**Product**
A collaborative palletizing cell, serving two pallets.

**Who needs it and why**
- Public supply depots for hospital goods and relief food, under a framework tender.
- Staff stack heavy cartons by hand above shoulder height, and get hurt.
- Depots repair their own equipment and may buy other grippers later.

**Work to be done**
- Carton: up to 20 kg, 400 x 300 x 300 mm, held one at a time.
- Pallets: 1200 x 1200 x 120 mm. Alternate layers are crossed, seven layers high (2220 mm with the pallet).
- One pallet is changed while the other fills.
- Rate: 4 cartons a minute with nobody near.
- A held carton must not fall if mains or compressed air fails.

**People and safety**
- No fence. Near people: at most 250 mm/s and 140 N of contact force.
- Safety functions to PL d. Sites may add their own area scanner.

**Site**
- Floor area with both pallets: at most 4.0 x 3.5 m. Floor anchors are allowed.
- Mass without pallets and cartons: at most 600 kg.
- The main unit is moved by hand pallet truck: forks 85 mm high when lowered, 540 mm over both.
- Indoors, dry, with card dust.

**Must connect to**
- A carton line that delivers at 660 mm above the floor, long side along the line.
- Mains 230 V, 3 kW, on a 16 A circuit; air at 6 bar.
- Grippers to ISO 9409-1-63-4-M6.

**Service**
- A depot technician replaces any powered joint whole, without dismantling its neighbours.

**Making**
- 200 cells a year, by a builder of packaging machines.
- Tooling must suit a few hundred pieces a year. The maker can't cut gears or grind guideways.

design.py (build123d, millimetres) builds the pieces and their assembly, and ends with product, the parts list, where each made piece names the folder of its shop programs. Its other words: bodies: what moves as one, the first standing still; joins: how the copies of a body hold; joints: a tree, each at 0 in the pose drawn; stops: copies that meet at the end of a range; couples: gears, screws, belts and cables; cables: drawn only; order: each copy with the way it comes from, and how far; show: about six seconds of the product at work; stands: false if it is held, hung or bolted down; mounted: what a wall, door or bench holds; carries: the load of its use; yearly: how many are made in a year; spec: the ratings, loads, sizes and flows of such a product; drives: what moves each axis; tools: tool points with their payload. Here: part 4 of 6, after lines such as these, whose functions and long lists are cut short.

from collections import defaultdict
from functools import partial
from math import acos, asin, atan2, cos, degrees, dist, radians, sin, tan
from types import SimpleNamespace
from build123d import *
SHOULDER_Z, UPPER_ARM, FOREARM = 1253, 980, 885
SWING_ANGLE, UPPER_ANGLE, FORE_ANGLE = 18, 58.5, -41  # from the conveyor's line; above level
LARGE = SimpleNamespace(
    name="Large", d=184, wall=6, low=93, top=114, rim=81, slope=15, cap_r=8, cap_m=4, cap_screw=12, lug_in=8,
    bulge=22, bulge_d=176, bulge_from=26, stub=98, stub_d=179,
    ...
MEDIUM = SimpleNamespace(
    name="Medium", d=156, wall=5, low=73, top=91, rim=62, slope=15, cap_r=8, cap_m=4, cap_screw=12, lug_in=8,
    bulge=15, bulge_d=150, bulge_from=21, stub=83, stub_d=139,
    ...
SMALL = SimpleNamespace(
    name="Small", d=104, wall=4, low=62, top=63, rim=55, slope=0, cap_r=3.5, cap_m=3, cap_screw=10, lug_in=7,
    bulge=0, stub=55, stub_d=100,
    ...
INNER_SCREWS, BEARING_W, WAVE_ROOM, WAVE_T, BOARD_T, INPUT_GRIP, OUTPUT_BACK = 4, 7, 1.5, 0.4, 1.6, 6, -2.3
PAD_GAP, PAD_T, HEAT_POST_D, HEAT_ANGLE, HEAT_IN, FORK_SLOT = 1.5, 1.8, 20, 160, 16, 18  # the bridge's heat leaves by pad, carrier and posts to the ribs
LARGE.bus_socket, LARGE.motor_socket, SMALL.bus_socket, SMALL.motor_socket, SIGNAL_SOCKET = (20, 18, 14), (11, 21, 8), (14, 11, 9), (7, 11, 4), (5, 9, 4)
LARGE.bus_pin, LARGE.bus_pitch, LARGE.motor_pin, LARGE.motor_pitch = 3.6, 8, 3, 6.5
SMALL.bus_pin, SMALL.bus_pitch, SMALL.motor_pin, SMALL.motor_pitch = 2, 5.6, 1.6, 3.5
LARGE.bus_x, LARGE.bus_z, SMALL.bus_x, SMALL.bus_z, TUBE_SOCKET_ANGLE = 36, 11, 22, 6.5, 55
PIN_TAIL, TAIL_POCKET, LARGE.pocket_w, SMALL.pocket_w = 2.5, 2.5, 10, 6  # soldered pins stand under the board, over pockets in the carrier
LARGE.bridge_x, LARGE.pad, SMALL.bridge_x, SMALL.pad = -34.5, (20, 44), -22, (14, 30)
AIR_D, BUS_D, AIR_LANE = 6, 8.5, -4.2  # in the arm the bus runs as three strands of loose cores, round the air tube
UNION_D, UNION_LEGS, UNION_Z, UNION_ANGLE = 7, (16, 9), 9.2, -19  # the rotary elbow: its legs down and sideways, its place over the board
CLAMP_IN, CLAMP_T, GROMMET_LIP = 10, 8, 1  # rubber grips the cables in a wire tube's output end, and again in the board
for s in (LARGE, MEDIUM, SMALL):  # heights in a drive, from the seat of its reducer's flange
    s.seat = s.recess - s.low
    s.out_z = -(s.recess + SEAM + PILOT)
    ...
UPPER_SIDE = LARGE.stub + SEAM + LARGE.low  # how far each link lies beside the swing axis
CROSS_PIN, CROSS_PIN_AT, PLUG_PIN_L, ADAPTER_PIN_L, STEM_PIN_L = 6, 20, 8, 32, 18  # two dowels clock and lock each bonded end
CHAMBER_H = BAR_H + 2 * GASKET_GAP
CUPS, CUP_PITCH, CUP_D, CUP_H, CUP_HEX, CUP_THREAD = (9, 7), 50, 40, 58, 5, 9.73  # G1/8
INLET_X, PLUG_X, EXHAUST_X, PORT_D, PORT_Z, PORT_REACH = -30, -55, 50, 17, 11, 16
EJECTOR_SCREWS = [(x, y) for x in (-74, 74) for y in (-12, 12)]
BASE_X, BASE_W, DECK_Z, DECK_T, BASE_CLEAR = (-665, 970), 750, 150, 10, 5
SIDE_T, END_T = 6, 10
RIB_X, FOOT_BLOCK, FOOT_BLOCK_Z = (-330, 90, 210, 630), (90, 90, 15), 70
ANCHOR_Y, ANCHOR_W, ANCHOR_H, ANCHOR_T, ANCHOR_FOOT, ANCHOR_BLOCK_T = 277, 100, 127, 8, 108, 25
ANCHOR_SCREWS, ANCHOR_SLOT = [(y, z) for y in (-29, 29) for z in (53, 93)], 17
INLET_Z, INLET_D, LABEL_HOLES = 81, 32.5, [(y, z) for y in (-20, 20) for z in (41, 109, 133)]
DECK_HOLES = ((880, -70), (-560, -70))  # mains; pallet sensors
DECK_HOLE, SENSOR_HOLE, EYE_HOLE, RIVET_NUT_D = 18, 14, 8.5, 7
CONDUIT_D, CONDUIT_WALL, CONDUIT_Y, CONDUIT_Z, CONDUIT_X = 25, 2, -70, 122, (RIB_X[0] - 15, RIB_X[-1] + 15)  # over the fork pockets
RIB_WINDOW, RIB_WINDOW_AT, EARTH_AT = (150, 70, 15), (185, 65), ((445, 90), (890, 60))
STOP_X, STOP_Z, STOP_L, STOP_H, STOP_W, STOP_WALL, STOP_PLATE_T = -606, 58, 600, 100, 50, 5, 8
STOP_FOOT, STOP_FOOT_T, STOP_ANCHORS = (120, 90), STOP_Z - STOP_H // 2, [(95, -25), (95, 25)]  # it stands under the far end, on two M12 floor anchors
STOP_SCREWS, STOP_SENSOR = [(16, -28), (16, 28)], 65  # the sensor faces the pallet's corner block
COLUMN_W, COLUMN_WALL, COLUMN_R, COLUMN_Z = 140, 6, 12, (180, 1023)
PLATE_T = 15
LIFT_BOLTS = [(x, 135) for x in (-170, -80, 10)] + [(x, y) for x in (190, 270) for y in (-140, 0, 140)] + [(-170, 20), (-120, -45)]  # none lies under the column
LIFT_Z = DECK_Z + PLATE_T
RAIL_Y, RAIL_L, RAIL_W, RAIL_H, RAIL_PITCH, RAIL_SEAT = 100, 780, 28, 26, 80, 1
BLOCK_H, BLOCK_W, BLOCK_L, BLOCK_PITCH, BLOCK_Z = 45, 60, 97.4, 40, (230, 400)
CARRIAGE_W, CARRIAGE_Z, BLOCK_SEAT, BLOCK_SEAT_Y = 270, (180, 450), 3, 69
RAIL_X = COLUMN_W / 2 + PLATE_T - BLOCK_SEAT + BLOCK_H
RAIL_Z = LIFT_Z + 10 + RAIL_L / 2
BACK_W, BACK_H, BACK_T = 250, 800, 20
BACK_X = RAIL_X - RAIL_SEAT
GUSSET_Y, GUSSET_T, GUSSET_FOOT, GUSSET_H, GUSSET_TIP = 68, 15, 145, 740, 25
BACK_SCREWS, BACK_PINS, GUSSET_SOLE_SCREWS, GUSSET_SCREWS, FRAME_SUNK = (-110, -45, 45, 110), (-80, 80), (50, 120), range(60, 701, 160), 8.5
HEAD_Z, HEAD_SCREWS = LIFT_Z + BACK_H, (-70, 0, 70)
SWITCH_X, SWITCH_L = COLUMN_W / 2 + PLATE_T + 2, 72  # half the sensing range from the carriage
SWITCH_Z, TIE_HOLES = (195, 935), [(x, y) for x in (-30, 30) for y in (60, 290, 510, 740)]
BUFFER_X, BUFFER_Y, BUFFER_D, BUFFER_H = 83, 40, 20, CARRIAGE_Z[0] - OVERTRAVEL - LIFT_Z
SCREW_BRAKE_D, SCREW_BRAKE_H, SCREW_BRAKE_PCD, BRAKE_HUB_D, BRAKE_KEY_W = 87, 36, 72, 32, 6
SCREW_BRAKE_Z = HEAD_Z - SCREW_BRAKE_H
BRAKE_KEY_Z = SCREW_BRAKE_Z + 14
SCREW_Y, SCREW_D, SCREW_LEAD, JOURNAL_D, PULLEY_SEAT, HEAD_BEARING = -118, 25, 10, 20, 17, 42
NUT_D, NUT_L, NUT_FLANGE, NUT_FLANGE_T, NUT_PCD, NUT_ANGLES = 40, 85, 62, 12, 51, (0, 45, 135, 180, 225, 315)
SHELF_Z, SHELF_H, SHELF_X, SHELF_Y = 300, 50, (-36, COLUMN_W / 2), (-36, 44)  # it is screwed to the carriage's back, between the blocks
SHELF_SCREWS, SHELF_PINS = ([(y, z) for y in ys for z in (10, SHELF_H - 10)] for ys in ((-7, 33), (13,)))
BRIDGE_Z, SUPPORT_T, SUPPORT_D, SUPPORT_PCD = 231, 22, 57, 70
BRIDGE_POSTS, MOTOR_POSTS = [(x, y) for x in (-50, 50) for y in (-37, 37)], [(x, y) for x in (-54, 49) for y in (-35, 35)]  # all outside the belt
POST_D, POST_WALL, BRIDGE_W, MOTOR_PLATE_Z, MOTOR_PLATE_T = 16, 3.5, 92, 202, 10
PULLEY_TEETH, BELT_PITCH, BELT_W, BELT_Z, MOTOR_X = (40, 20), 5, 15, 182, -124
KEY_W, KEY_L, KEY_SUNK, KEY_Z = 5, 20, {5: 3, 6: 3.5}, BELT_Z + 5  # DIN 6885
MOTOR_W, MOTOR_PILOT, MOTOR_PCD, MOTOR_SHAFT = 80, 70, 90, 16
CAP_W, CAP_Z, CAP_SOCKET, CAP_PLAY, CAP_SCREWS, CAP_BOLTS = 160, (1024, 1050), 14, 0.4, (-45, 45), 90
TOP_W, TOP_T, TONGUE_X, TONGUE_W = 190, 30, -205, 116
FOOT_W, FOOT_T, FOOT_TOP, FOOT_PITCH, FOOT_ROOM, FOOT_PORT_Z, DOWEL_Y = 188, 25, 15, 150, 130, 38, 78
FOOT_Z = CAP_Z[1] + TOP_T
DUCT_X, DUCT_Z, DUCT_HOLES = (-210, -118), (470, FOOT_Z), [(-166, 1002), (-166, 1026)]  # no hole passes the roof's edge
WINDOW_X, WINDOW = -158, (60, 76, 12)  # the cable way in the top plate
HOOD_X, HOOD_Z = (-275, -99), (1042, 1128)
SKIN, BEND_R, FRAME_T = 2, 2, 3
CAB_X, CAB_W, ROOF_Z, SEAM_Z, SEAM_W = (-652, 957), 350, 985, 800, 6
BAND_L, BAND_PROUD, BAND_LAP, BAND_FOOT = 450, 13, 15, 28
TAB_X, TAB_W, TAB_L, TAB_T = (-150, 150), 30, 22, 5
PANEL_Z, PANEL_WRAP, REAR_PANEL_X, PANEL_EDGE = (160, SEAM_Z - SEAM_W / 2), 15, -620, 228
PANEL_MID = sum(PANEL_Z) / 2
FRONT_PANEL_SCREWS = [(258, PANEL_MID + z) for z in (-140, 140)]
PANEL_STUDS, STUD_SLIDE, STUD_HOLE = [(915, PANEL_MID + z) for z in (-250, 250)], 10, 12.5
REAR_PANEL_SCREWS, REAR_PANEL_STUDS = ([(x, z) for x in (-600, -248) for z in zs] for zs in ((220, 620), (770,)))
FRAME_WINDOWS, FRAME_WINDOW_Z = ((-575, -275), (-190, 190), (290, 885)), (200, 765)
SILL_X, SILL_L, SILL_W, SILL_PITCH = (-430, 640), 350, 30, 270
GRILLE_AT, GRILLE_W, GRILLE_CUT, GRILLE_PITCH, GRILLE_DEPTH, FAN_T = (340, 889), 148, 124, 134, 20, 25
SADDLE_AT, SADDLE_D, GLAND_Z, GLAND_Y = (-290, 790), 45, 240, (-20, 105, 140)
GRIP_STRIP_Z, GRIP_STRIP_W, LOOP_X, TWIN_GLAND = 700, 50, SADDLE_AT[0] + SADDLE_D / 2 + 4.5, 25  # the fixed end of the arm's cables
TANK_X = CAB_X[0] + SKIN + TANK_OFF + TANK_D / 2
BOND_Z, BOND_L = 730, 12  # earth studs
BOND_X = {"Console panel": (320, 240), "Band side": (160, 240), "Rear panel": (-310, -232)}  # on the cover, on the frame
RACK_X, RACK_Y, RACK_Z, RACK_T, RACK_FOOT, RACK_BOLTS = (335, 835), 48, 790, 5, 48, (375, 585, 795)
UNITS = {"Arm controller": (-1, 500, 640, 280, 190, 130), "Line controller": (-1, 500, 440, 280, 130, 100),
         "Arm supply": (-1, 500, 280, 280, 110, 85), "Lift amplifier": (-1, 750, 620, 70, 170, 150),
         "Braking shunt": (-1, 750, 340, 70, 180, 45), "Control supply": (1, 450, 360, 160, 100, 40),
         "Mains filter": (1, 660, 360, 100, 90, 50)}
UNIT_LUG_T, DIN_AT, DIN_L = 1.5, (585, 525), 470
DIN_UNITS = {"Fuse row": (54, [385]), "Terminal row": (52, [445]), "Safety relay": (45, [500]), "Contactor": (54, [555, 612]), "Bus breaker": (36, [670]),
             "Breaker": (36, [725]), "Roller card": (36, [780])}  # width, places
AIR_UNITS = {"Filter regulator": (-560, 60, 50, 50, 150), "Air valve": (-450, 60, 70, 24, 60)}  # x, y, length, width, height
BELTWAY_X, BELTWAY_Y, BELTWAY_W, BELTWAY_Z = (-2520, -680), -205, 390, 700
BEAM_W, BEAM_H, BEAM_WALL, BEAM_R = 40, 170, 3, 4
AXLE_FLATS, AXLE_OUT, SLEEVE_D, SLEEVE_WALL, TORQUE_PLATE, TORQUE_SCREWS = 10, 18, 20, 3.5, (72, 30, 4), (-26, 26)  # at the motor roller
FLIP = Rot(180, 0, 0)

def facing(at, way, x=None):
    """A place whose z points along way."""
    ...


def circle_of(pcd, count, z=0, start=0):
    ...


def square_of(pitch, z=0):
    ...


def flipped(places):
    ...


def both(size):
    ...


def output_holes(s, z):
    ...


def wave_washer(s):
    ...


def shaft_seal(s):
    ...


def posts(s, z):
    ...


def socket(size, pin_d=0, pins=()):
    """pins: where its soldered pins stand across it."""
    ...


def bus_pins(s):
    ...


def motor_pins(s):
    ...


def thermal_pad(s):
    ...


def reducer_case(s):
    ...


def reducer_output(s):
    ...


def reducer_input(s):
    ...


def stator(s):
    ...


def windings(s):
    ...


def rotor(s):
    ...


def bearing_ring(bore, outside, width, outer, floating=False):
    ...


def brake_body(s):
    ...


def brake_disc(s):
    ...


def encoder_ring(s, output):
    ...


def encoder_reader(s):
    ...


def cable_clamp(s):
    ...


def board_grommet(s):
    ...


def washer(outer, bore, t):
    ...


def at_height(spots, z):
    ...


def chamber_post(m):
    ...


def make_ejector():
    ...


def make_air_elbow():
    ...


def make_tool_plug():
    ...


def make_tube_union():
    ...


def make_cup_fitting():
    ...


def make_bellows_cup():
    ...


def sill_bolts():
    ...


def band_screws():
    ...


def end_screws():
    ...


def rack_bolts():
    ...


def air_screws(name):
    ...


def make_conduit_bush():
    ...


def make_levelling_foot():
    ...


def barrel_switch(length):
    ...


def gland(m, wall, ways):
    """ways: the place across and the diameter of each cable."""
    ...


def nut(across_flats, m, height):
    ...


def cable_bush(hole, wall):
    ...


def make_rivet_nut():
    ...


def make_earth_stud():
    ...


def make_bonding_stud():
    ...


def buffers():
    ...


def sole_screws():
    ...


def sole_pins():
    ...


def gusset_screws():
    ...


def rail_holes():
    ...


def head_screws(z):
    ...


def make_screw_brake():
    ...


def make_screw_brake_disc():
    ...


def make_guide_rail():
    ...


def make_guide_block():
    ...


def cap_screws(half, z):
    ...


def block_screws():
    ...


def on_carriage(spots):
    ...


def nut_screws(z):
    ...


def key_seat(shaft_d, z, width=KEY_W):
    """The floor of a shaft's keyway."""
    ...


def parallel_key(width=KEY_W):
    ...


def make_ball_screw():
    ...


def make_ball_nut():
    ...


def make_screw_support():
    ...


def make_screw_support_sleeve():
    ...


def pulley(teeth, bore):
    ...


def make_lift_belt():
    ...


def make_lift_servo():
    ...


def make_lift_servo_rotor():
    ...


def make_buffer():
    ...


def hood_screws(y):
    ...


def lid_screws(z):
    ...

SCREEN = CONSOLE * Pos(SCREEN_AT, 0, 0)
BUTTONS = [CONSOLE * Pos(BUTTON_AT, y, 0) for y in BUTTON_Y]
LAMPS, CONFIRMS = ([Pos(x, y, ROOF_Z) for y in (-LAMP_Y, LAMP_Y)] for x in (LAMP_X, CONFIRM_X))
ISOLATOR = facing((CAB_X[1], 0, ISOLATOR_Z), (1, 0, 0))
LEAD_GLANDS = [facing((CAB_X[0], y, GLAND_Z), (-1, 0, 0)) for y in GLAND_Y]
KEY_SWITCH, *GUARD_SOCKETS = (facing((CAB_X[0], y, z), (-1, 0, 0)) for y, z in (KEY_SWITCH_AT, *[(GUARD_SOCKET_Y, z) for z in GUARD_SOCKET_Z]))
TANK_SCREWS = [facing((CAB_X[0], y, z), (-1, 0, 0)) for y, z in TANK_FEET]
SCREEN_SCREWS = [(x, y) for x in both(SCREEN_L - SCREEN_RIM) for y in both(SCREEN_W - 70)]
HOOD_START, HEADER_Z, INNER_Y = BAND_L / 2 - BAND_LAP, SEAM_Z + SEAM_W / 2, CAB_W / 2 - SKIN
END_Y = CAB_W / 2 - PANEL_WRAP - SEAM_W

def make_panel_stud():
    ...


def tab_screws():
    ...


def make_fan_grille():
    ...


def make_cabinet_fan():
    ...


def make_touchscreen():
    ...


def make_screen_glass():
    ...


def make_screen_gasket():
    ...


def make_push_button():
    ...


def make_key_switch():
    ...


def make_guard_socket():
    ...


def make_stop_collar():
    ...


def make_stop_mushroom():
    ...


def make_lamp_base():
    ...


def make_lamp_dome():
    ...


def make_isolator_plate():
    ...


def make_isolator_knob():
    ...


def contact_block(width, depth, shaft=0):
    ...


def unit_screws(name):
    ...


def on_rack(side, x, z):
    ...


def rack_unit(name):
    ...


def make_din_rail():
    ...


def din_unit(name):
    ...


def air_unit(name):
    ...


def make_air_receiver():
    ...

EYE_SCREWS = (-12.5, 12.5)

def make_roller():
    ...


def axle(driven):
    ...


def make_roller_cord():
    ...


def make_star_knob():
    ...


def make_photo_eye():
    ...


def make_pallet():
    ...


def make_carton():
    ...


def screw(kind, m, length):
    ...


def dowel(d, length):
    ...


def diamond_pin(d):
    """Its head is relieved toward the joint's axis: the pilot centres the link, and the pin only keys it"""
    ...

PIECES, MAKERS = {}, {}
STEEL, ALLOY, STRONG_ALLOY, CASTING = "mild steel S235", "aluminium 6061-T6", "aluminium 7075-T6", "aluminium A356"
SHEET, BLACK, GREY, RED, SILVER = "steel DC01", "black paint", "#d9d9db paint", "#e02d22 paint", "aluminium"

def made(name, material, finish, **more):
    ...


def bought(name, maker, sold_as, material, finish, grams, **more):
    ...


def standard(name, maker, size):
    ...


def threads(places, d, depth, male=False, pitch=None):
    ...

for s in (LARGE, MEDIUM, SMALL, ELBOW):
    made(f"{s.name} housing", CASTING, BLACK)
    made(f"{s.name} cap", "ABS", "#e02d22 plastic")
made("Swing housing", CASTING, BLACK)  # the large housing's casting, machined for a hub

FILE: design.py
for s in (LARGE, MEDIUM, SMALL):
    n, gear = s.name, f"strain wave reducer, high-torque cup set {s.body} across, size {s.gear}, on a flange with crossed rollers {s.rollers}"
    motor = f"frameless torque motor {s.stator} x {s.stack}, bore {s.rotor}, with thermistor, {s.motor}"
    brake = f"spring-applied hollow brake {s.brake_nm} N m, 24 V, bore {s.tail} with flats"
    made(f"{n} motor casing", ALLOY, SILVER)
    made(f"{n} rotor shaft", "alloy steel 42CrMo4", "bright steel")
    made(f"{n} rear flange", ALLOY, SILVER)
    made(f"{n} wire tube", "stainless steel 304", "stainless steel")
    made(f"{n} seam ring", "felt", "black felt")
    made(f"{n} board carrier", ALLOY, SILVER)
    if s.bulge:
        made(f"{n} heat post", ALLOY, SILVER)
    bought(f"{n} reducer", partial(reducer_case, s), gear, "alloy steel", "grey steel", s.gear_grams[0], threads=threads(circle_of(s.floor_pcd, INNER_SCREWS, s.depth, 45), s.floor_m, 10))
    bought(f"{n} reducer output", partial(reducer_output, s), gear, "bearing steel", "bright steel", s.gear_grams[1],
           threads=threads(output_holes(s, s.out_z), s.out_m, s.out_screw - s.out_grip + 2))
    bought(f"{n} reducer input", partial(reducer_input, s), gear, "alloy steel", "bright steel", s.gear_grams[2], threads=threads(circle_of(s.in_pcd, INNER_SCREWS, s.front_z), s.in_m, 8))
    bought(f"{n} stator", partial(stator, s), motor, "laminated silicon steel", "steel", s.motor_grams[0])
    bought(f"{n} windings", partial(windings, s), motor, "copper, potted", "copper", s.motor_grams[1])
    bought(f"{n} rotor", partial(rotor, s), motor, "steel ring with neodymium magnets", "nickel", s.motor_grams[2])
    # The rotor's bearings have the larger clearance, which the press and the shaft's warmth take up
    for part, bore, outside, width, play in (("front bearing", s.journal, *s.front_bearing, "C3"), ("bearing", s.tail, s.bearing, BEARING_W, "C3"), ("tube bearing", s.tube, *s.tube_bearing, "CN")):
        for race, share in (("outer", 0.6), ("inner", 0.35)):
            bought(f"{n} {part} {race} ring", partial(bearing_ring, bore, outside, width, race == "outer", floating=True), f"thin section bearing {bore} x {outside} x {width}, deep groove, sealed, clearance {play}",
                   "bearing steel", "bright steel", round(0.005 * share * (outside ** 2 - bore ** 2) * width, 1))
    bought(f"{n} shaft seal", partial(shaft_seal, s), f"rotary shaft seal {s.tube_body} x {s.seal[0]} x {s.seal[1]}, thin section, FKM", "rubber FKM", "brown rubber",
           round(0.0012 * (s.seal[0] ** 2 - s.tube_body ** 2) * s.seal[1], 1))
    holes = f"three holes of {s.strand} round one of"
    bought(f"{n} cable clamp", partial(cable_clamp, s), f"multi-hole gland insert {s.tube_bore} x {CLAMP_T}, {holes} {AIR_D}", "rubber", "black rubber", round(0.006 * s.tube_bore ** 2, 1))
    bought(f"{n} board grommet", partial(board_grommet, s), f"multi-hole cable grommet for a hole of {s.board_hole}, {holes} {UNION_D}", "rubber", "black rubber", round(0.003 * s.board_hole ** 2, 1))
    bought(f"{n} wave washer", partial(wave_washer, s), f"wave spring washer for a bearing of {s.bearing}, {WAVE_T} thick, 50 N", "spring steel", "blackened steel",
           round(0.024 * s.bearing, 1), flexible=True)
    bought(f"{n} brake", partial(brake_body, s), brake, "steel", "blackened steel", s.brake_grams[0], threads=threads(posts(s, s.reader_z), 3, 9))
    bought(f"{n} brake disc", partial(brake_disc, s), brake, "steel", "grey steel", s.brake_grams[1])
    bought(f"{n} motor encoder ring", partial(encoder_ring, s, False), f"magnetic encoder ring, absolute 17 bit, bore {s.tail}", "steel", "dark grey plastic", round(0.5 * s.tail))
    bought(f"{n} output encoder ring", partial(encoder_ring, s, True), f"magnetic encoder ring, absolute 20 bit, bore {s.tube}", "steel", "dark grey plastic", round(0.7 * s.tail))
    bought(f"{n} encoder reader", partial(encoder_reader, s), f"two-sided absolute encoder reader for rings of {s.tail + 18}, 5 V, BiSS Safety", "glass-epoxy board", "blue plastic", round(0.6 * s.post_r))
    bought(f"{n} diamond pin", partial(diamond_pin, s.pin_d), f"diamond locating pin {s.pin_d} x {2 * s.pin_d}, press-fit shank", "hardened steel", "bright steel", round(0.01 * s.pin_d ** 3, 1))
for s in (LARGE, SMALL):  # the elbow shares the large board
    made(f"{s.name} drive board", "FR4", "green")
    made(f"{s.name} output hub", STRONG_ALLOY, SILVER)
    standard(f"{s.name} hub dowel", partial(dowel, *s.hub_pin), f"ISO2338 {s.hub_pin[0]}x{s.hub_pin[1]}")
    amps = 90 if s is LARGE else 20
    bought(f"{s.name} bus socket", partial(socket, s.bus_socket, *bus_pins(s)), f"keyed socket and plug, crimp contacts that latch in after threading, 2 poles of {amps} A and 3 of 4 A",
           "PA6", "yellow plastic", s.bus_socket[0] // 4)
    bought(f"{s.name} motor socket", partial(socket, s.motor_socket, *motor_pins(s)), f"keyed socket and plug, 3 poles, {amps} A", "PA6", "yellow plastic", s.motor_socket[0] / 10)
    bought(f"{s.name} thermal pad", partial(thermal_pad, s), f"self-adhesive thermal gap pad {s.pad[0]} x {s.pad[1]} x {PAD_T}, 3 W/mK", "acrylic rubber", "blue rubber", round(s.pad[0] * s.pad[1] * PAD_T / 330, 1))
bought("Board spacer", partial(washer, 6, 3.2, PAD_GAP), f"spacer 6 x 3.2 x {PAD_GAP}", "brass", "nickel", 0.3)

for material, finish, names in [
        (STEEL, BLACK, ["Deck", "Base side", "Base end", "Base rib", "Foot block", "Anchor block", "Pallet stop", "Stop plate", "Stop foot", "Lift foot",
                        "Mains conduit", "Lift gusset", "Column", "Column end", "Carriage plate"]),
        (STEEL, "zinc steel", ["Anchor bracket", "Lift head", "Bearing bridge", "Motor plate", "Bridge post", "Motor post", "End stop",
                        "Splice plate", "Mounting plate", "Axle sleeve", "Torque plate"]),
        (ALLOY, BLACK, ["Column cap", "Top plate", "Shoulder adapter", "Forearm root"]),
        (SHEET, BLACK, ["Cable duct", "Duct back", "Cable hood", "Hood lid"]),
        (STEEL, GREY, ["Side frame", "Sill", "Cable saddle", "Gland strip"]),
        (SHEET, GREY, ["Console header", "Rear header", "Console hood", "Rear hood", "Console panel", "Rear panel"]),
        ("foam", "black rubber", ["Column wiper", "Console seal", "Rear seal", "Corner seal"]),
        (SHEET, RED, ["Band side", "Band top"]),
        (STEEL, RED, ["Band tab"]),
        (ALLOY, SILVER, ["Nut shelf", "Arm foot", "Elbow collar", "Forearm tip", "Tool flange", "Stem head", "Tool stem", "Gripper mount",
                        "Gripper lid", "Ejector hatch", "Cup plate", "Long bar", "Short bar", "Tie rod", "Guide backing", "Guide post"]),
        ("aluminium 6063-T6", SILVER, ["Upper arm tube", "Forearm tube", "Corner cleat", "Near beam", "Far beam"]),
        ("foam", "grey rubber", ["Gripper gasket", "Ejector gasket"]),
        (STEEL, "white paint", ["Stand leg", "Stand tie", "Stand shoe"]),
        ("HDPE", "#a5d62c plastic", ["Guide strip"]),
        ("stainless steel 304", "stainless steel", ["Guide rod"]),
        (SHEET, "zinc steel", ["Eye bracket"])]:
    for name in names:
        made(name, material, finish)
made("Lift back", STEEL, BLACK, threads=threads([Pos(0, z - LIFT_Z, 0) for z in SWITCH_Z], 12, BACK_T, pitch=1))

BARREL, NECK = threads([Pos(0, 0, 0)], 22, 16, True, 1.5), threads([Pos(0, 0, -SKIN)], 22, 16, False, 1.5)
bought("Levelling foot", make_levelling_foot, "levelling foot M16 x 75, base 80, 20 kN", "steel", "zinc steel", 420, threads=threads([Pos(0, 0, 110)], 16, 75, True))
bought("Pallet sensor", partial(barrel_switch, 40), "diffuse photoelectric sensor M12 x 1, 24 V", "brass", "nickel", 25, threads=threads([Pos(0, 0, 0)], 12, 40, True, 1))
bought("Limit switch", partial(barrel_switch, SWITCH_L), "inductive proximity switch M12 x 1, 4 mm, 24 V", "brass", "nickel", 35, threads=threads([Pos(0, 0, 0)], 12, SWITCH_L, True, 1))

for name, m, wall, ways in (("Mains", 32, END_T, [(0, 12)]), ("Lead", 16, SKIN, [(0, 8)]), ("Twin", TWIN_GLAND, FRAME_T, [(-AIR_LANE, BUS_D), (AIR_LANE, AIR_D)])):
    bought(f"{name} gland", partial(gland, m, wall, ways), f"cable gland M{m} x 1.5 with strain relief{' and two-hole insert' * (len(ways) > 1)}", "PA6", "black plastic", m * m // 30,
           threads=threads([Pos(0, 0, 0)], m, wall + 8, True, 1.5))
    bought(f"{name} gland nut", partial(nut, m + 6, m, 6), f"lock nut M{m} x 1.5", "PA6", "black plastic", m / 10, threads=threads([Pos(0, 0, 6)], m, 6, False, 1.5))
for name, hole, wall in (("Deck bush", DECK_HOLE, DECK_T), ("Side bush", SENSOR_HOLE, SIDE_T), ("Beam bush", EYE_HOLE, BEAM_WALL)):
    bought(name, partial(cable_bush, hole, wall), f"cable grommet for a hole of {hole}", "rubber", "black rubber", round(hole * hole * wall / 1600, 1))
bought("Conduit bush", make_conduit_bush, f"push-in end bush for conduit {CONDUIT_D} x {CONDUIT_WALL}", "rubber", "black rubber", 2.6)
bought("Rivet nut", make_rivet_nut, "rivet nut M5, flush head", "steel", "zinc steel", 1.6, threads=threads([Pos(0, 0, 0)], 5, 11))
bought("Weld nut", partial(nut, 17, 10, 8), "hexagon weld nut DIN 929 M10", "mild steel", BLACK, 11, threads=threads([Pos(0, 0, 8)], 10, 8))
bought("Bonding stud", make_bonding_stud, "earth weld stud M5 x 12 with wide flange, nuts and ring lug", "copper-plated steel", "copper", 6)
for name, width in (("Pulley key", KEY_W), ("Brake key", BRAKE_KEY_W)):
    bought(name, partial(parallel_key, width), f"parallel key DIN6885 A {width} x {width} x {KEY_L}, steel C45", "steel C45", "bright steel", round(0.148 * width * width, 1))
bought("Tube union", make_tube_union, "miniature rotary elbow, barbs with crimp sleeves for air tube 6 x 4, 10 bar", "brass", "nickel", 5)
bought("Earth stud", make_earth_stud, "earth stud M6 with nuts and ring lug", "brass", "brass", 18, threads=threads([Pos(0, 0, 0)], 6, DECK_T, True))
bought("Signal socket", partial(socket, SIGNAL_SOCKET), "keyed socket and plug, 6 poles at 1.25 mm, 1 A", "PA6", "ivory plastic", 0.2)
bought("Guide rail", make_guide_rail, f"profile rail 30, {RAIL_L} long", "hardened steel", "bright steel", 3490)
bought("Guide block", make_guide_block, "ball carriage for profile rail 30, 38.7 kN", "hardened steel", "grey steel", 880, threads=threads(square_of(BLOCK_PITCH, BLOCK_H), 8, 10))
bought("Ball screw", make_ball_screw, "ball screw and nut 25 x 10, thread 660 long, 29 kN", "hardened steel", "bright steel", 2700)
bought("Ball nut", make_ball_nut, "ball screw and nut 25 x 10, thread 660 long, 29 kN", "hardened steel", "grey steel", 572)
bought("Screw support", make_screw_support, "fixed end bearing unit FK20 with lock nut", "steel", "blackened steel", 950)
bought("Screw support sleeve", make_screw_support_sleeve, "fixed end bearing unit FK20 with lock nut", "bearing steel", "bright steel", 230)
for name, outer in (("Head bearing outer ring", True), ("Head bearing inner ring", False)):
    standard(name, partial(bearing_ring, JOURNAL_D, HEAD_BEARING, 12, outer), "BEARING 6004")
for name, teeth, bore in zip(("Screw pulley", "Motor pulley"), PULLEY_TEETH, (PULLEY_SEAT, MOTOR_SHAFT)):
    bought(name, partial(pulley, teeth, bore), f"timing pulley round-tooth 5 mm, {teeth} teeth, 15 wide, bore {bore} with keyway", "aluminium", SILVER, 3.5 * teeth,
           threads=threads([facing((0, -bore / 2 - 6, 14.5), (0, -1, 0))], 5, 6))
bought("Lift belt", make_lift_belt, "timing belt round-tooth 5 mm, 15 wide, endless, 400 long, 80 teeth", "rubber", "black rubber", 21, flexible=True)
bought("Lift servo", make_lift_servo, "AC servo motor 750 W, 2.4 N m, 3000 rpm, with brake and absolute encoder", "aluminium and steel", BLACK, 2900)
bought("Lift servo rotor", make_lift_servo_rotor, "AC servo motor 750 W, 2.4 N m, 3000 rpm, with brake and absolute encoder", "steel", "bright steel", 800)
for name, maker, grams in (("Screw brake", make_screw_brake, 980), ("Screw brake disc", make_screw_brake_disc, 160)):
    bought(name, maker, f"spring-applied brake 5 N m, 24 V, 20 W, bore {JOURNAL_D} with keyway", "steel", "blackened steel", grams)
bought("Buffer", make_buffer, f"rubber buffer {BUFFER_D} x {BUFFER_H} with stud M6", "rubber", "black rubber", 10, threads=threads([Pos(0, 0, 0)], 6, 12, True))
bought("Panel stud", make_panel_stud, "headed pin 7 x 5 for plug welding", "mild steel", GREY, 2.9)
for name, sold_as in (("Fan grille", "filter fan 148 x 148, 24 V, 5 W"), ("Outlet grille", "outlet filter 148 x 148")):
    bought(name, make_fan_grille, sold_as, "ABS", "#e8e8e8 plastic", 190, threads=threads(flipped(square_of(GRILLE_PITCH)), 4, 8))
bought("Cabinet fan", make_cabinet_fan, "filter fan 148 x 148, 24 V, 5 W", "PBT", "black plastic", 280)
bought("Touchscreen", make_touchscreen, "touch panel 12 inch, 24 V, 12 W", "ABS", "#8c8c90 plastic", 1300, threads=threads(flipped(at_height(SCREEN_SCREWS, 0)), 4, 7.5))
bought("Screen glass", make_screen_glass, "touch panel 12 inch, 24 V, 12 W", "glass", "white plastic", 225)
bought("Screen gasket", make_screen_gasket, "touch panel 12 inch, 24 V, 12 W", "foam", "black rubber", 2)
for colour in ("green", "red", "yellow"):
    bought(f"{colour.title()} button", make_push_button, f"flat push button head 22 mm, {colour}", "PA6", f"{colour} plastic", 14, threads=BARREL)
bought("Key switch", make_key_switch, "key switch head 22 mm, two positions", "PA6 and brass", "black plastic", 55, threads=BARREL)
bought("Guard socket", make_guard_socket, "panel socket M12, 8 poles, neck M16 x 1.5", "brass", "nickel", 22, threads=threads([Pos(0, 0, 0)], 16, SKIN + 10, True, 1.5))
bought("Stop collar", make_stop_collar, "emergency stop head 22 mm, twist to release", "PA6", "#d9d9db plastic", 18, threads=BARREL)
bought("Stop mushroom", make_stop_mushroom, "emergency stop head 22 mm, twist to release", "PA6", "#e02d22 plastic", 14)
bought("Lamp base", make_lamp_base, "dome signal lamp 48, red, 24 V, 1 W", "PC", "black plastic", 25, threads=BARREL)
bought("Lamp dome", make_lamp_dome, "dome signal lamp 48, red, 24 V, 1 W", "PC", "#e02d22 plastic", 15)
bought("Isolator plate", make_isolator_plate, "lockable handle for a main switch, 22 mm centre fixing", "PA6", "#d8d020 plastic", 45, threads=BARREL)
bought("Isolator knob", make_isolator_knob, "lockable handle for a main switch, 22 mm centre fixing", "PA6", "#c01818 plastic", 30)
bought("Isolator body", partial(contact_block, 54, 45, 8), "main switch body, 2 poles and earth terminal, 230 V, 25 A", "PA6", "black plastic", 130, threads=NECK)
bought("Contact block", partial(contact_block, 30, 26), "ring nut with two-pole terminal and contact block, 60 V, 4 A", "PA6", "black plastic", 22, threads=NECK)
for name, sold_as, grams in [
        ("Arm controller", "robot controller with CAN master and two-channel safety board (PL d: speed, force and zone limits, protective stop; 8 safe inputs, 2 safe outputs), 24 V, 60 W", 4200),
        ("Line controller", "signal controller, 16 inputs, 16 outputs, 24 V, 15 W", 1800),
        ("Arm supply", "enclosed power supply 230 V to 48 V, 2000 W, 3000 W peak", 3200), ("Lift amplifier", "servo amplifier 230 V, 750 W, with limit inputs, 24 V 2 A brake output and two-channel safe torque off", 1400),
        ("Braking shunt", "braking chopper with resistor, 48 V, 300 W", 700), ("Control supply", "enclosed power supply 230 V to 24 V, 350 W", 750), ("Mains filter", "mains filter 230 V, 16 A", 450)]:
    bought(name, partial(rack_unit, name), sold_as, "steel case", "grey steel", grams)
bought("DIN rail", make_din_rail, f"top hat rail 35 x 7.5, {DIN_L} long", "steel", "zinc steel", 110)
for name, sold_as, grams in [
        ("Fuse row", "six fuse terminals 24 V, 2 to 8 A, on a clip", 120), ("Terminal row", "ten rail terminals with earth terminal, on a clip", 110),
        ("Safety relay", "two-channel safety relay 24 V, PL d, with feedback and reset inputs, four safe and two signal contacts, on a clip", 300),
        ("Contactor", "contactor 3 poles, 80 A at 60 V DC, with mirror contact, coil 24 V, on a clip", 560),
        ("Bus breaker", "pair of circuit breakers 60 V DC, 40 A and 4 A, on a clip", 240), ("Breaker", "circuit breaker 2 poles, 230 V, 16 A, on a clip", 230),
        ("Roller card", "drive card for a motor roller, 24 V, 3 A, 6 A peak, on a clip", 150)]:
    bought(name, partial(din_unit, name), sold_as, "PA6", "#e8e8e8 plastic", grams)
bought("Filter regulator", partial(air_unit, "Filter regulator"), "air filter regulator G1/4, 10 bar, with 24 V pressure switch, on a bracket", "aluminium", SILVER, 380)
bought("Air receiver", make_air_receiver, "air receiver 15 l, 16 bar, with non-return valve at the inlet, relief valve and drain", "aluminium", SILVER, 3100,
       threads=threads([Pos(-TANK_X, 0, 0) * p * Pos(0, 0, -SKIN) for p in TANK_SCREWS], 6, 12))
bought("Air valve", partial(air_unit, "Air valve"), "3/2 solenoid valve G1/8, latching, 24 V, 2 W, on a base", "aluminium", "blue plastic", 160)
bought("Ejector", make_ejector, "multi-stage vacuum ejector with non-return valve, filter, vacuum switch and blow-off valve, 12 V, 2 W; sucks when unpowered; "
       "takes 100 l/min at 4 bar, draws 35 l/min at -50 kPa", "PA6", "black plastic", 170,
       threads=threads(at_height(EJECTOR_SCREWS, 0), 4, 10) + threads([Pos(INLET_X, 0, 0)], CUP_THREAD, 8, False, 0.907) + threads([Pos(PLUG_X, 0, 7)], 8, 7, True, 1))
bought("Air elbow", make_air_elbow, "push-in elbow G1/8 for air tube 6", "brass and PBT", "black plastic", 11, threads=threads([Pos(0, 0, 0)], CUP_THREAD, 6, True, 0.907))
bought("Tool plug", make_tool_plug, "angled plug M8, 4 poles, with coupling nut", "PUR", "black plastic", 6, threads=threads([FLIP], 8, 7.5, False, 1))
for name, m in (("Mount post", 6), ("Span post", 4)):
    bought(name, partial(chamber_post, m), f"aluminium spacer post M{m} x {CHAMBER_H}, tapped through", "aluminium", SILVER, m - 2, threads=threads([Pos(0, 0, CHAMBER_H)], m, CHAMBER_H))
CUP = "bellows suction cup 40 mm, 2.5 folds, silicone, G1/8 male with self-closing valve and dust screen, 42 N"
bought("Cup fitting", make_cup_fitting, CUP, "aluminium", BLACK, 4.5, threads=threads([Pos(0, 0, 7.5)], CUP_THREAD, 7.5, True, 0.907))
bought("Bellows cup", make_bellows_cup, CUP, "silicone rubber", "#c4101c rubber", 10, flexible=True)
bought("Roller", make_roller, "conveyor roller 50 x 390 with two grooves", "steel", "chrome", 760)
bought("Roller axle", partial(axle, False), "conveyor roller 50 x 390 with two grooves", "steel", "zinc steel", 380)
bought("Motor roller", make_roller, "motor roller 50 x 390 with two grooves, axle M12 with flats, 24 V, 50 W, 0.5 m/s", "steel", "chrome", 1700)
bought("Motor roller axle", partial(axle, True), "motor roller 50 x 390 with two grooves, axle M12 with flats, 24 V, 50 W, 0.5 m/s", "steel", "zinc steel", 680,
       threads=threads([Pos(0, 0, BELTWAY_W / 2 + BEAM_W + AXLE_OUT)], 12, 22, True))
bought("Roller cord", make_roller_cord, "round belt 4 mm, endless, 322 long", "TPU", "#8fc43c plastic", 5.5, flexible=True)
bought("Star knob", make_star_knob, "star knob 40 with stud M8 x 38", "PA6 and steel", "black plastic", 30, threads=threads([Pos(0, 0, 38)], 8, 38, True))
bought("Photo eye", make_photo_eye, "diffuse photoelectric sensor, block type, 24 V", "ABS", "#c8c4b8 plastic", 20, threads=threads([Pos(0, y, 0) * FLIP for y in EYE_SCREWS], 3, 7))
bought("Pallet", make_pallet, "plastic pallet 1200 x 1200 x 120", "HDPE", "#2c2c2e plastic", 14000, prop=True)
bought("Carton", make_carton, "filled carton 400 x 300 x 300", "card", "#e2d0ac paint", 10000, prop=True)
standard("Axle nut", partial(nut, 18, 12, 10.8), "ISO4032 M12")
standard("Sensor nut", partial(nut, 18, 12, 6), "ISO4035 M12x1")
standard("Foot nut", partial(nut, 24, 16, 8), "ISO4035 M16")
for s in (LARGE, MEDIUM):  # in the links' ends
    standard(f"{s.name} output dowel", partial(dowel, s.pin_d, 2 * s.pin_d), f"ISO2338 {s.pin_d}x{2 * s.pin_d}")
standard("Foot dowel", partial(dowel, 8, 24), "ISO2338 8x24")
standard("Tool dowel", partial(dowel, 6, 16), "ISO2338 6x16")
CROSS_PINS = {"Plug pin": PLUG_PIN_L, "Adapter pin": ADAPTER_PIN_L, "Stem pin": STEM_PIN_L}
for name, length in CROSS_PINS.items():
    standard(name, partial(dowel, CROSS_PIN, length), f"ISO2338 {CROSS_PIN}x{length}")
bought("Rod washer", partial(washer, 18, 6.4, 1.6), "large washer ISO 7093, 6.4 x 18 x 1.6", "steel", "zinc steel", 2.8)

# ---------------------------------------------------------------- places, joins and order of assembly
PLACES, BODIES, JOINS = defaultdict(list), defaultdict(list), []
SCREW_NAMES = {"ISO4762": "Cap screw", "ISO7380": "Button screw", "ISO10642": "Countersunk screw", "ISO4026": "Set screw"}
X, Y, Z = Vector(1, 0, 0), Vector(0, 1, 0), Vector(0, 0, 1)


def axis_of(place):
    return (place * Pos(0, 0, 1)).position - place.position


def put(piece, place=Location(), body="frame"):
    PLACES[piece].append(place)
    BODIES[body].append(f"{piece}-{len(PLACES[piece])}")
    return BODIES[body][-1]


def step(copies, way=None, travel=0):
    copies = [copies] if isinstance(copies, str) else list(copies)
    return {"put": copies, "from": way, "travel": travel} if way else {"put": copies}


def aside(name, steps, way, travel):
    return [{"group": name, "steps": steps}, step("@" + name, way, travel)]


def join(kind, *pairs):
    JOINS.extend([a, b, kind] for a, b in pairs)


def screws(m, length, places, body="frame", kind="ISO4762", way_in=None):
    """Screws at places, and the steps that put them in; way_in gives the further moves of one that lies under cover.
    Those in lift, arm, gripper and conveyor go in with thread locker of medium strength."""
    name, ways = f"{SCREW_NAMES[kind]} M{m}x{length}", defaultdict(list)
    MAKERS[name], PIECES[name] = partial(screw, kind, m, length), {"bought": f"{kind} M{m}x{length}", "finish": "blackened steel"}
    if way_in:
        return [{"put": [put(name, place, body)], "path": [axis_of(place) * (length + 3), *way_in(place.position)]} for place in places]
    for place in places:
        ways[tuple(round(v, 6) + 0.0 for v in axis_of(place))].append(put(name, place, body))
    return [step(copies, way, length + 3) for way, copies in ways.items()]


def inserts(piece, kind, host, places):
    """Small parts that are fixed to one copy, and the steps that bring each to it along its axis."""
    copies = [put(piece, place) for place in places]
    join(kind, *[(host, c) for c in copies])
    return [step(copy, axis_of(place), 30) for copy, place in zip(copies, places)]


def gland_at(name, place, wall, body="frame"):
    return put(f"{name} gland", place, body), put(f"{name} gland nut", place * Pos(0, 0, -wall) * FLIP, body)


def away_from(centre):
    return lambda at: [Vector(at.X - centre.X, at.Y - centre.Y, 0).normalized() * 300]


def through_window(at):
    return [Z * 100 - X * (80 if at.X > FRAME_WINDOWS[-1][1] else 0), Y * (400 if at.Y > 0 else -400)]


def on(place, spots):
    return [place * spot for spot in spots]


def standing(y):
    """A flat piece drawn in x and height, with its thickness running from y toward -y."""
    return facing((0, y, 0), -Y, X)


def across(x):
    """A flat piece drawn in y and height, with its thickness running from x toward +x."""
    return facing((x, 0, 0), X, Y)


def build_base():
    """The frame is welded upside down on its deck."""
    deck, turned = put("Deck", Pos(0, 0, DECK_Z - DECK_T)), Rot(0, 0, 180)
    sides = [put("Base side", standing(y)) for y in (SIDE_T - BASE_W / 2, BASE_W / 2)]
    ribs = [put("Base rib", across(x - SIDE_T / 2)) for x in RIB_X]
    end_faces = [across(BASE_X[1]), Pos(BASE_X[0], 0, 0) * turned * across(0)]
    ends = [put("Base end", face * Pos(0, 0, -END_T)) for face in end_faces]
    corners = [(x, side * (BASE_W / 2 - SIDE_T - FOOT_BLOCK[1] / 2)) for x in (RIB_X[0] + (SIDE_T + FOOT_BLOCK[0]) / 2, RIB_X[-1] - (SIDE_T + FOOT_BLOCK[0]) / 2) for side in (-1, 1)]
    blocks = [put("Foot block", p) for p in at_height(corners, FOOT_BLOCK_Z)]
    join("weld", *[(deck, c) for c in sides + ribs + ends], *[(c, side) for c in ribs + ends for side in sides], *zip(blocks, sides * 2), *zip(blocks, (ribs[0], ribs[0], ribs[-1], ribs[-1])))
    conduit = put("Mains conduit", facing((CONDUIT_X[0], CONDUIT_Y, CONDUIT_Z), X))
    join("weld", *[(conduit, rib) for rib in ribs])
    steps = [step(deck), step(sides, -Z, 200), step(ribs, -Z, 200), step(conduit, X, 1400), step(ends, -Z, 200), step(blocks, -Z, 200)]
    for side, plate in zip((-1, 1), sides):
        steps += inserts("Weld nut", "weld", plate, [facing((STOP_X - x, side * (BASE_W / 2 - SIDE_T), STOP_Z + z), Y * -side) for x, z in STOP_SCREWS])
    fitting = [step([put("Foot nut", p) for p in flipped(at_height(corners, FOOT_BLOCK_Z))], -Z, 200), step([put("Levelling foot", p) for p in at_height(corners, 0)], -Z, 200)]
    for face, end in zip(end_faces, ends):
        pads = on(face, [Pos(y, 0, 0) for y in (-ANCHOR_Y, ANCHOR_Y)])
        names = [put("Anchor block", p) for p in pads]
        join("weld", *[(end, n) for n in names])
        steps.append(step(names, axis_of(face), 100))
        fitting.append(step([put("Anchor bracket", p * Pos(0, 0, ANCHOR_BLOCK_T) * across(0).inverse()) for p in pads], axis_of(face), 100))
        fitting += screws(10, 25, [p * q for p in pads for q in at_height(ANCHOR_SCREWS, ANCHOR_BLOCK_T + ANCHOR_T)])
    fitting += inserts("Deck bush", "snap", deck, at_height(DECK_HOLES, DECK_Z))
    for piece, kind, hosts, places in (("Conduit bush", "press", [conduit] * 2, [facing((x, CONDUIT_Y, CONDUIT_Z), X * way) for x, way in zip(CONDUIT_X, (-1, 1))]),
                                       ("Side bush", "snap", sides, [facing((STOP_X - STOP_W / 2, y * (BASE_W / 2 - SIDE_T), STOP_Z), Y * -y) for y in (-1, 1)])):
        for host, place in zip(hosts, places):
            bush = put(piece, place)
            join(kind, (host, bush))
            fitting.append({"put": [bush], "path": [axis_of(place) * 30, Z * -200]})
    inlet, lock = gland_at("Mains", end_faces[1] * Pos(0, INLET_Z, 0), END_T)
    fitting += [step(inlet, -X, 200), {"put": [lock], "path": [X * 30, Z * -200]}]
    for side in (-1, 1):
        root = Pos(STOP_X, side * (BASE_W / 2 + STOP_PLATE_T), STOP_Z) * Rot(90 - 90 * side, 0, 0)
        plate, channel = put("Stop plate", root * standing(0)), put("Pallet stop", root * Rot(0, 180, 0))
        foot = put("Stop foot", Pos(STOP_X, side * (BASE_W / 2 + STOP_PLATE_T + STOP_L - STOP_FOOT[1] / 2 + 5), 0) * turned)
        join("weld", (plate, channel), (foot, channel))
        fitting += aside(f"pallet stop {side}", [step(plate), step(channel, Y * side, 50), step(foot, -Z, 50)], Y * side, 100)
        sensor = root * facing((0, STOP_SENSOR, 0), X)
        fitting += [*screws(10, 25, on(root, [facing((-x, 0, z), Y) for x, z in STOP_SCREWS]), way_in=lambda at: [X * -200]), step(put("Pallet sensor", sensor), -X, 200),
                    step(put("Sensor nut", sensor * Pos(0, 0, -STOP_WALL) * FLIP), -X, 200)]
    return steps + fitting


def build_lift():
    foot, back = put("Lift foot", Pos(0, 0, DECK_Z)), put("Lift back", facing((BACK_X, 0, LIFT_Z), -X, -Y))
    gussets = [put("Lift gusset", Pos(BACK_X + BACK_T, 0, LIFT_Z) * standing(y + GUSSET_T / 2)) for y in (-GUSSET_Y, GUSSET_Y)]
    pins = [put("Foot dowel", p) for p in at_height(sole_pins(), LIFT_Z - 12)]
    join("press", *[(foot, pin) for pin in pins])
    rails = [facing((RAIL_X, y, RAIL_Z), -X, Z) for y in (-RAIL_Y, RAIL_Y)]
    steps = [step(foot), step(pins, Z, 50), step(back, Z, 100), step(gussets, X, 200), *screws(8, 25, [facing((BACK_X + FRAME_SUNK, y, LIFT_Z + z), -X) for y, z in gusset_screws()]),
             *screws(8, 20, flipped(at_height(sole_screws(), DECK_Z + FRAME_SUNK))), step([put("Guide rail", p) for p in rails], -X, 400)]
    steps += screws(8, 25, [p * Pos(x, 0, RAIL_H - 12) for p in rails for x in rail_holes()])
    steps += [step([put("Limit switch", facing((SWITCH_X, 0, z), -X)) for z in SWITCH_Z], X, 300),
              step([put("Sensor nut", facing((BACK_X + BACK_T, 0, z), X)) for z in SWITCH_Z], X, 300),
              step([put("Buffer", p) for p in at_height(buffers(), LIFT_Z)], Z, 900)]
    screw_at, motor_at = Pos(0, SCREW_Y, 0), Pos(MOTOR_X, SCREW_Y, 0)
    support = screw_at * Pos(0, 0, BRIDGE_Z + PLATE_T)
    sleeve = put("Screw support sleeve", support, "lift screw")
    steps += [step([put("Bridge post", p) for p in on(screw_at, at_height(BRIDGE_POSTS, LIFT_Z))], Z, 900), step(put("Bearing bridge", screw_at * Pos(0, 0, BRIDGE_Z)), Z, 900),
              *screws(8, 90, on(support, at_height(BRIDGE_POSTS, 0))), step([put("Screw support", support), sleeve], Z, 900),
              *screws(6, 25, on(support, circle_of(SUPPORT_PCD, 4, SUPPORT_T - 10, 45)))]
    column, carriage = put("Column", Pos(0, 0, COLUMN_Z[0]), "column"), put("Carriage plate", across(COLUMN_W / 2), "column")
    shelf, end = put("Nut shelf", screw_at * Pos(0, 0, SHELF_Z), "column"), put("Column end", Pos(0, 0, COLUMN_Z[1]), "column")
    shelf_pins = [put("Foot dowel", facing((SHELF_X[1] - 12, y, z), X), "column") for y, z in on_carriage(SHELF_PINS)]
    join("weld", (column, carriage), (column, end))
    join("press", *[(shelf, pin) for pin in shelf_pins])
    blocks = [put("Guide block", facing((RAIL_X, y, z), -X, Z), "column") for y in (-RAIL_Y, RAIL_Y) for z in BLOCK_Z]
    nut_at, spindle = screw_at * Pos(0, 0, SHELF_Z) * FLIP, put("Ball screw", screw_at, "lift screw")
    steps += aside("column", [step(column), step(carriage, X, 50), step(end, Z, 50), *aside("nut shelf", [step(shelf), step(shelf_pins, X, 30)], -X, 200),
                              *screws(8, 30, [facing((COLUMN_W / 2 + PLATE_T - BLOCK_SEAT, y, z), X) for y, z in on_carriage(SHELF_SCREWS)], "column"),
                              step(blocks, X, 50), *screws(8, 20, [facing((COLUMN_W / 2, y, z), -X) for y, z in block_screws()], "column"),
                              step([spindle, put("Ball nut", nut_at, "column")], -Z, 900), *screws(6, 25, on(nut_at, nut_screws(NUT_FLANGE_T)), "column")], Z, 900)
    steps.append(step(put("Brake key", screw_at * key_seat(JOURNAL_D, BRAKE_KEY_Z, BRAKE_KEY_W), "lift screw"), X, 20))
    head, top = put("Lift head", Pos(0, 0, HEAD_Z)), screw_at * Pos(0, 0, HEAD_Z + 1.5)
    outer, inner = put("Head bearing outer ring", top), put("Head bearing inner ring", top, "lift screw")
    join("press", (head, outer), (spindle, inner))
    join("press", (spindle, sleeve))  # the lock nut draws the bearings against the screw's shoulder
    steps += aside("lift head", [step(head), step([outer, inner], Z, 50), step([put("Buffer", p) for p in flipped(at_height(buffers(), HEAD_Z))], -Z, 50),
                                 step([put("Screw brake", screw_at), put("Screw brake disc", screw_at, "lift screw")], -Z, 50),
                                 *screws(4, 45, on(screw_at, flipped(circle_of(SCREW_BRAKE_PCD, 3, SCREW_BRAKE_Z))))], Z, 150)
    steps += screws(8, 20, head_screws(HEAD_Z + PLATE_T - 8))
    steps += [{"put": [put("Pulley key", screw_at * key_seat(PULLEY_SEAT, KEY_Z), "lift screw")], "path": [X * 10, Z * -100]},
              step(put("Screw pulley", screw_at * Pos(0, 0, BELT_Z), "lift screw"), -Z, 100),
              *screws(5, 6, [screw_at * facing((0, -PULLEY_SEAT / 2 - 6, BELT_Z + 14.5), -Y)], "lift screw", "ISO4026")]
    face = motor_at * Pos(0, 0, MOTOR_PLATE_Z + MOTOR_PLATE_T)
    steps.append(step([put("Motor post", p) for p in on(motor_at, at_height(MOTOR_POSTS, LIFT_Z))], Z, 900))
    steps += aside("lift motor", [step(put("Motor plate", motor_at * Pos(0, 0, MOTOR_PLATE_Z))), step([put("Lift servo", face), put("Lift servo rotor", face, "lift motor")], Z, 100),
                                  *screws(5, 20, on(face, circle_of(MOTOR_PCD, 4, 10, 45))), step(put("Pulley key", motor_at * key_seat(MOTOR_SHAFT, KEY_Z), "lift motor"), X, 100),
                                  step(put("Motor pulley", motor_at * Pos(0, 0, BELT_Z), "lift motor"), -Z, 60),
                                  *screws(5, 6, [motor_at * facing((0, -MOTOR_SHAFT / 2 - 6, BELT_Z + 14.5), -Y)], "lift motor", "ISO4026")], Z, 900)
    # The endless belt is slipped over the pulleys while the motor's plate is loose
    steps += [{"put": [put("Lift belt", screw_at * Pos(0, 0, BELT_Z))], "in_place": "wound"}, *screws(8, 60, on(face, at_height(MOTOR_POSTS, 0)))]
    return aside("lift", steps, Z, 100) + screws(10, 25, at_height(LIFT_BOLTS, LIFT_Z))


def build_electrics():
    steps = [step([put("Earth stud", p) for p in at_height(EARTH_AT, DECK_Z)], Z, 1000), step(put("Mounting plate"), Z, 1000), *screws(8, 16, at_height(rack_bolts(), DECK_Z + RACK_T))]
    for name, (side, x, z, *_) in UNITS.items():
        place = on_rack(side, x, z)
        steps += [step(put(name, place), Y * side, 500), *screws(4, 6, on(place, at_height(unit_screws(name), UNIT_LUG_T)))]
    rail = put("DIN rail", on_rack(1, *DIN_AT))
    steps += [step(rail, Y, 500), *screws(4, 6, on(on_rack(1, *DIN_AT), [Pos(x, 0, 1) for x in both(DIN_L - 20)]))]
    for name, (_, xs) in DIN_UNITS.items():
        for x in xs:
            unit = put(name, on_rack(1, x, DIN_AT[1]))
            join("clamp", (unit, rail))
            steps.append(step(unit, X, 800))
    for name, (x, y, *_) in AIR_UNITS.items():
        steps += [step(put(name, Pos(x, y, DECK_Z)), Z, 1000), *screws(5, 12, at_height(air_screws(name), DECK_Z + 4))]
    return steps


def bonding_stud(x, y):
    """On the inner face of a sheet."""
    return facing((x, y, BOND_Z), Y * (-1 if y > 0 else 1))


BOND_Y = {"Console panel": INNER_Y, "Band side": INNER_Y + BAND_PROUD, "Rear panel": INNER_Y}
PANEL_SCREWS = FRONT_PANEL_SCREWS + REAR_PANEL_SCREWS


def earthed(cover, copy, side):
    return inserts("Bonding stud", "weld", copy, [bonding_stud(BOND_X[cover][0], side * BOND_Y[cover])])

def build_cabinet():
    hoods = [put("Console hood"), put("Rear hood")]
    steps, later, frames = [step(hoods)], [], []
    for side in (-1, 1):
        skin = standing(side * (CAB_W - SKIN) / 2 + SKIN / 2)
        frame = put("Side frame", standing(side * (INNER_Y - FRAME_T / 2) + FRAME_T / 2))
        headers = [put("Console header", skin), put("Rear header", skin)]
        sills = [put("Sill", Pos(x, side * (INNER_Y - FRAME_T), DECK_Z) * Rot(0, 0, 90 + 90 * side)) for x in SILL_X]
        frames.append(frame)
        join("weld", *zip(hoods, headers), *[(frame, c) for c in headers + sills])
        studs = inserts("Bonding stud", "weld", frame, [bonding_stud(x, side * (INNER_Y - FRAME_T)) for x in sorted({x for _, x in BOND_X.values()})])
        steps += [step(headers, Y * side, 100), *aside(f"side frame {side}", [step(frame), step(sills, Y * -side, 50), *studs], -Z, 900)]
        later += inserts("Rivet nut", "crimp", frame, [facing((x, side * INNER_Y, z), Y * side) for x, z in PANEL_SCREWS])
        seals = [put("Console seal", skin * Pos(PANEL_EDGE, SEAM_Z, 0)), put("Rear seal", skin * Pos(REAR_PANEL_X, SEAM_Z, 0))]
        corner = put("Corner seal", facing((CAB_X[1] - SKIN, side * (END_Y + SEAM_W / 2), PANEL_Z[0]), X, Z))
        join("glue", *[(frame, c) for c in seals], (hoods[0], corner))
        grille = facing((GRILLE_AT[0], side * CAB_W / 2, GRILLE_AT[1]), Y * side, X * -side)
        vent = [put("Fan grille", grille), put("Cabinet fan", grille)] if side < 0 else [put("Outlet grille", grille)]
        later += [step(seals, Y * side, 50), step(corner, X, 50), step(vent, Y * side, 100), *screws(4, 8, on(grille, flipped(square_of(GRILLE_PITCH, -SKIN))))]
    saddle = put("Cable saddle", facing((SADDLE_AT[0], FRAME_T - INNER_Y, SADDLE_AT[1]), Y))
    screen = [put(piece, SCREEN) for piece in ("Touchscreen", "Screen gasket", "Screen glass")]
    strip = put("Gland strip", Pos(LOOP_X, 0, GRIP_STRIP_Z))
    join("weld", *[(c, frame) for c in (saddle, strip) for frame in frames])
    join("glue", screen[:2], screen[1:])
    steps += [{"put": [saddle], "path": [X * 150, Z * 400]}, {"put": [strip], "path": [X * 100, Z * 400]}]
    grip, lock = gland_at("Twin", Pos(LOOP_X, 0, GRIP_STRIP_Z) * Rot(0, 180, 0), FRAME_T)
    guards = [(put("Guard socket", p), put("Lead gland nut", p * Pos(0, 0, -SKIN) * FLIP)) for p in GUARD_SOCKETS]
    glands, locks = zip(*[gland_at("Lead", p, SKIN) for p in LEAD_GLANDS], *guards)
    later += [step(grip, -Z, 700), {"put": [lock], "path": [Z * 20, X * 150, Z * 400]}, step(glands, -X, 100), *[{"put": [c], "path": [X * 30, Z * -500]} for c in locks]]
    later += [step(screen, axis_of(SCREEN), 300), *screws(4, 8, on(SCREEN, flipped(at_height(SCREEN_SCREWS, -SKIN))))]
    heads = [["Green button"], ["Red button"], ["Red button"], ["Yellow button"], ["Stop collar", "Stop mushroom"], *[["Lamp base", "Lamp dome"]] * 2, *[["Yellow button"]] * 2,
             ["Isolator plate", "Isolator knob"], ["Key switch"]]
    for parts, place in zip(heads, (*BUTTONS, *LAMPS, *CONFIRMS, ISOLATOR, KEY_SWITCH)):
        way = axis_of(place)
        later += [step([put(part, place, "switch knob" if part == "Isolator knob" else "frame") for part in parts], way, 200),
                  {"put": [put("Isolator body" if place is ISOLATOR else "Contact block", place)], "path": [way * (-50 if place is ISOLATOR else -20), Z * -900]}]
    later += [{"put": [put("Air receiver", Pos(TANK_X, 0, 0))], "path": [X * 30, Z * -800]}, *screws(6, 12, TANK_SCREWS)]
    steps = aside("cabinet", steps + later, Z, 1100) + screws(8, 12, at_height(sill_bolts(), DECK_Z + FRAME_T), way_in=through_window)
    steps += screws(6, 10, at_height(end_screws(), DECK_Z + SKIN), way_in=through_window)
    top, wiper = put("Band top", Pos(0, 0, ROOF_Z)), put("Column wiper", Pos(0, 0, ROOF_Z + SKIN))
    join("glue", (top, wiper))
    return steps + aside("band top", [step(top), step(wiper, Z, 50)], Z, 200)


def build_band_sides():
    steps = []
    for side in (-1, 1):
        cover = put("Band side", Rot(0, 0, 90 + 90 * side))
        tabs = [put("Band tab", Pos(x, y, ROOF_Z - TAB_T)) for x, y in tab_screws() if y * side > 0]
        join("weld", *[(cover, tab) for tab in tabs])
        steps += aside(f"band side {side}", [step(cover), step(tabs, Y * -side, 50), *earthed("Band side", cover, side)], Y * side, 300)
    return steps + screws(6, 10, at_height(band_screws(), DECK_Z + SKIN)) + screws(4, 8, at_height(tab_screws(), ROOF_Z + SKIN), kind="ISO7380")


def build_panels():
    steps = []
    for side in (-1, 1):
        panel = put("Console panel", Pos(0, 0, PANEL_MID) * Rot(90 + 90 * side, 0, 0))
        rear = put("Rear panel", standing(side * (CAB_W - SKIN) / 2 + SKIN / 2))
        studs, hooks = ([put("Panel stud", facing((x, side * INNER_Y, z), Y * -side)) for x, z in spots] for spots in (PANEL_STUDS, REAR_PANEL_STUDS))
        join("weld", *[(panel, c) for c in studs], *[(rear, c) for c in hooks])
        steps += [{"group": f"panel {side}", "steps": [step(panel), step(studs, Y * -side, 50), *earthed("Console panel", panel, side)]},
                  {"put": [f"@panel {side}"], "path": [X * STUD_SLIDE, Y * side * 900]},
                  *aside(f"rear panel {side}", [step(rear), step(hooks, Y * -side, 50), *earthed("Rear panel", rear, side)], Y * side, 900),
                  *screws(5, 12, [facing((x, side * CAB_W / 2, z), Y * side) for x, z in PANEL_SCREWS], kind="ISO7380")]
    return steps


def build_column_top():
    plate = put("Top plate", Pos(0, 0, CAP_Z[1]), "column")
    pins = [put("Foot dowel", Pos(0, y, FOOT_Z - 12), "column") for y in (-DOWEL_Y, DOWEL_Y)]
    join("press", *[(plate, pin) for pin in pins])
    duct, back = put("Cable duct", body="column"), put("Duct back", body="column")
    join("weld", (duct, back))
    grip, lock = gland_at("Twin", Pos(WINDOW_X, 0, DUCT_Z[0]) * Rot(0, 180, 0), SKIN, "column")
    lid = Pos(sum(HOOD_X) / 2, 0, HOOD_Z[1])
    return [step(put("Column cap", Pos(0, 0, CAP_Z[0]), "column"), Z, 100), *screws(6, 20, cap_screws(CAP_W / 2, CAP_Z[0] + CAP_SOCKET / 2), "column", "ISO7380"),
            *aside("duct", [step(back), step(grip, -Z, 50), step(lock, Z, 700), step(duct, -X, 150)], Z, 700),
            step(plate, Z, 100), *screws(12, 45, square_of(CAP_BOLTS, FOOT_Z - 12.5), "column"), step(pins, Z, 50),
            step(put("Cable hood", body="column"), Z, 100), *screws(4, 12, hood_screws(TONGUE_W / 2 + 2 * SKIN), "column", "ISO7380"),
            step(put("Hood lid", lid, "column"), Z, 100), *screws(3, 6, on(lid, lid_screws(SKIN)), "column", "ISO7380")]


# The arm's plane and the housings' places in it
REACH = Vector(-cos(radians(SWING_ANGLE)), -sin(radians(SWING_ANGLE)), 0)
SIDE = REACH.cross(Z)
UPPER_WAY, FORE_WAY = (REACH * cos(radians(a)) + Z * sin(radians(a)) for a in (UPPER_ANGLE, FORE_ANGLE))
SHOULDER_AT = Z * SHOULDER_Z
ELBOW_AT = SHOULDER_AT + UPPER_WAY * UPPER_ARM
WRIST_AT = ELBOW_AT + FORE_WAY * FOREARM
SWING = facing(SHOULDER_AT, Z, SIDE)
SHOULDER = facing(SHOULDER_AT + SIDE * UPPER_SIDE, SIDE, UPPER_WAY)
ELBOW_HEAD = facing(ELBOW_AT + SIDE * UPPER_SIDE, SIDE, -UPPER_WAY)
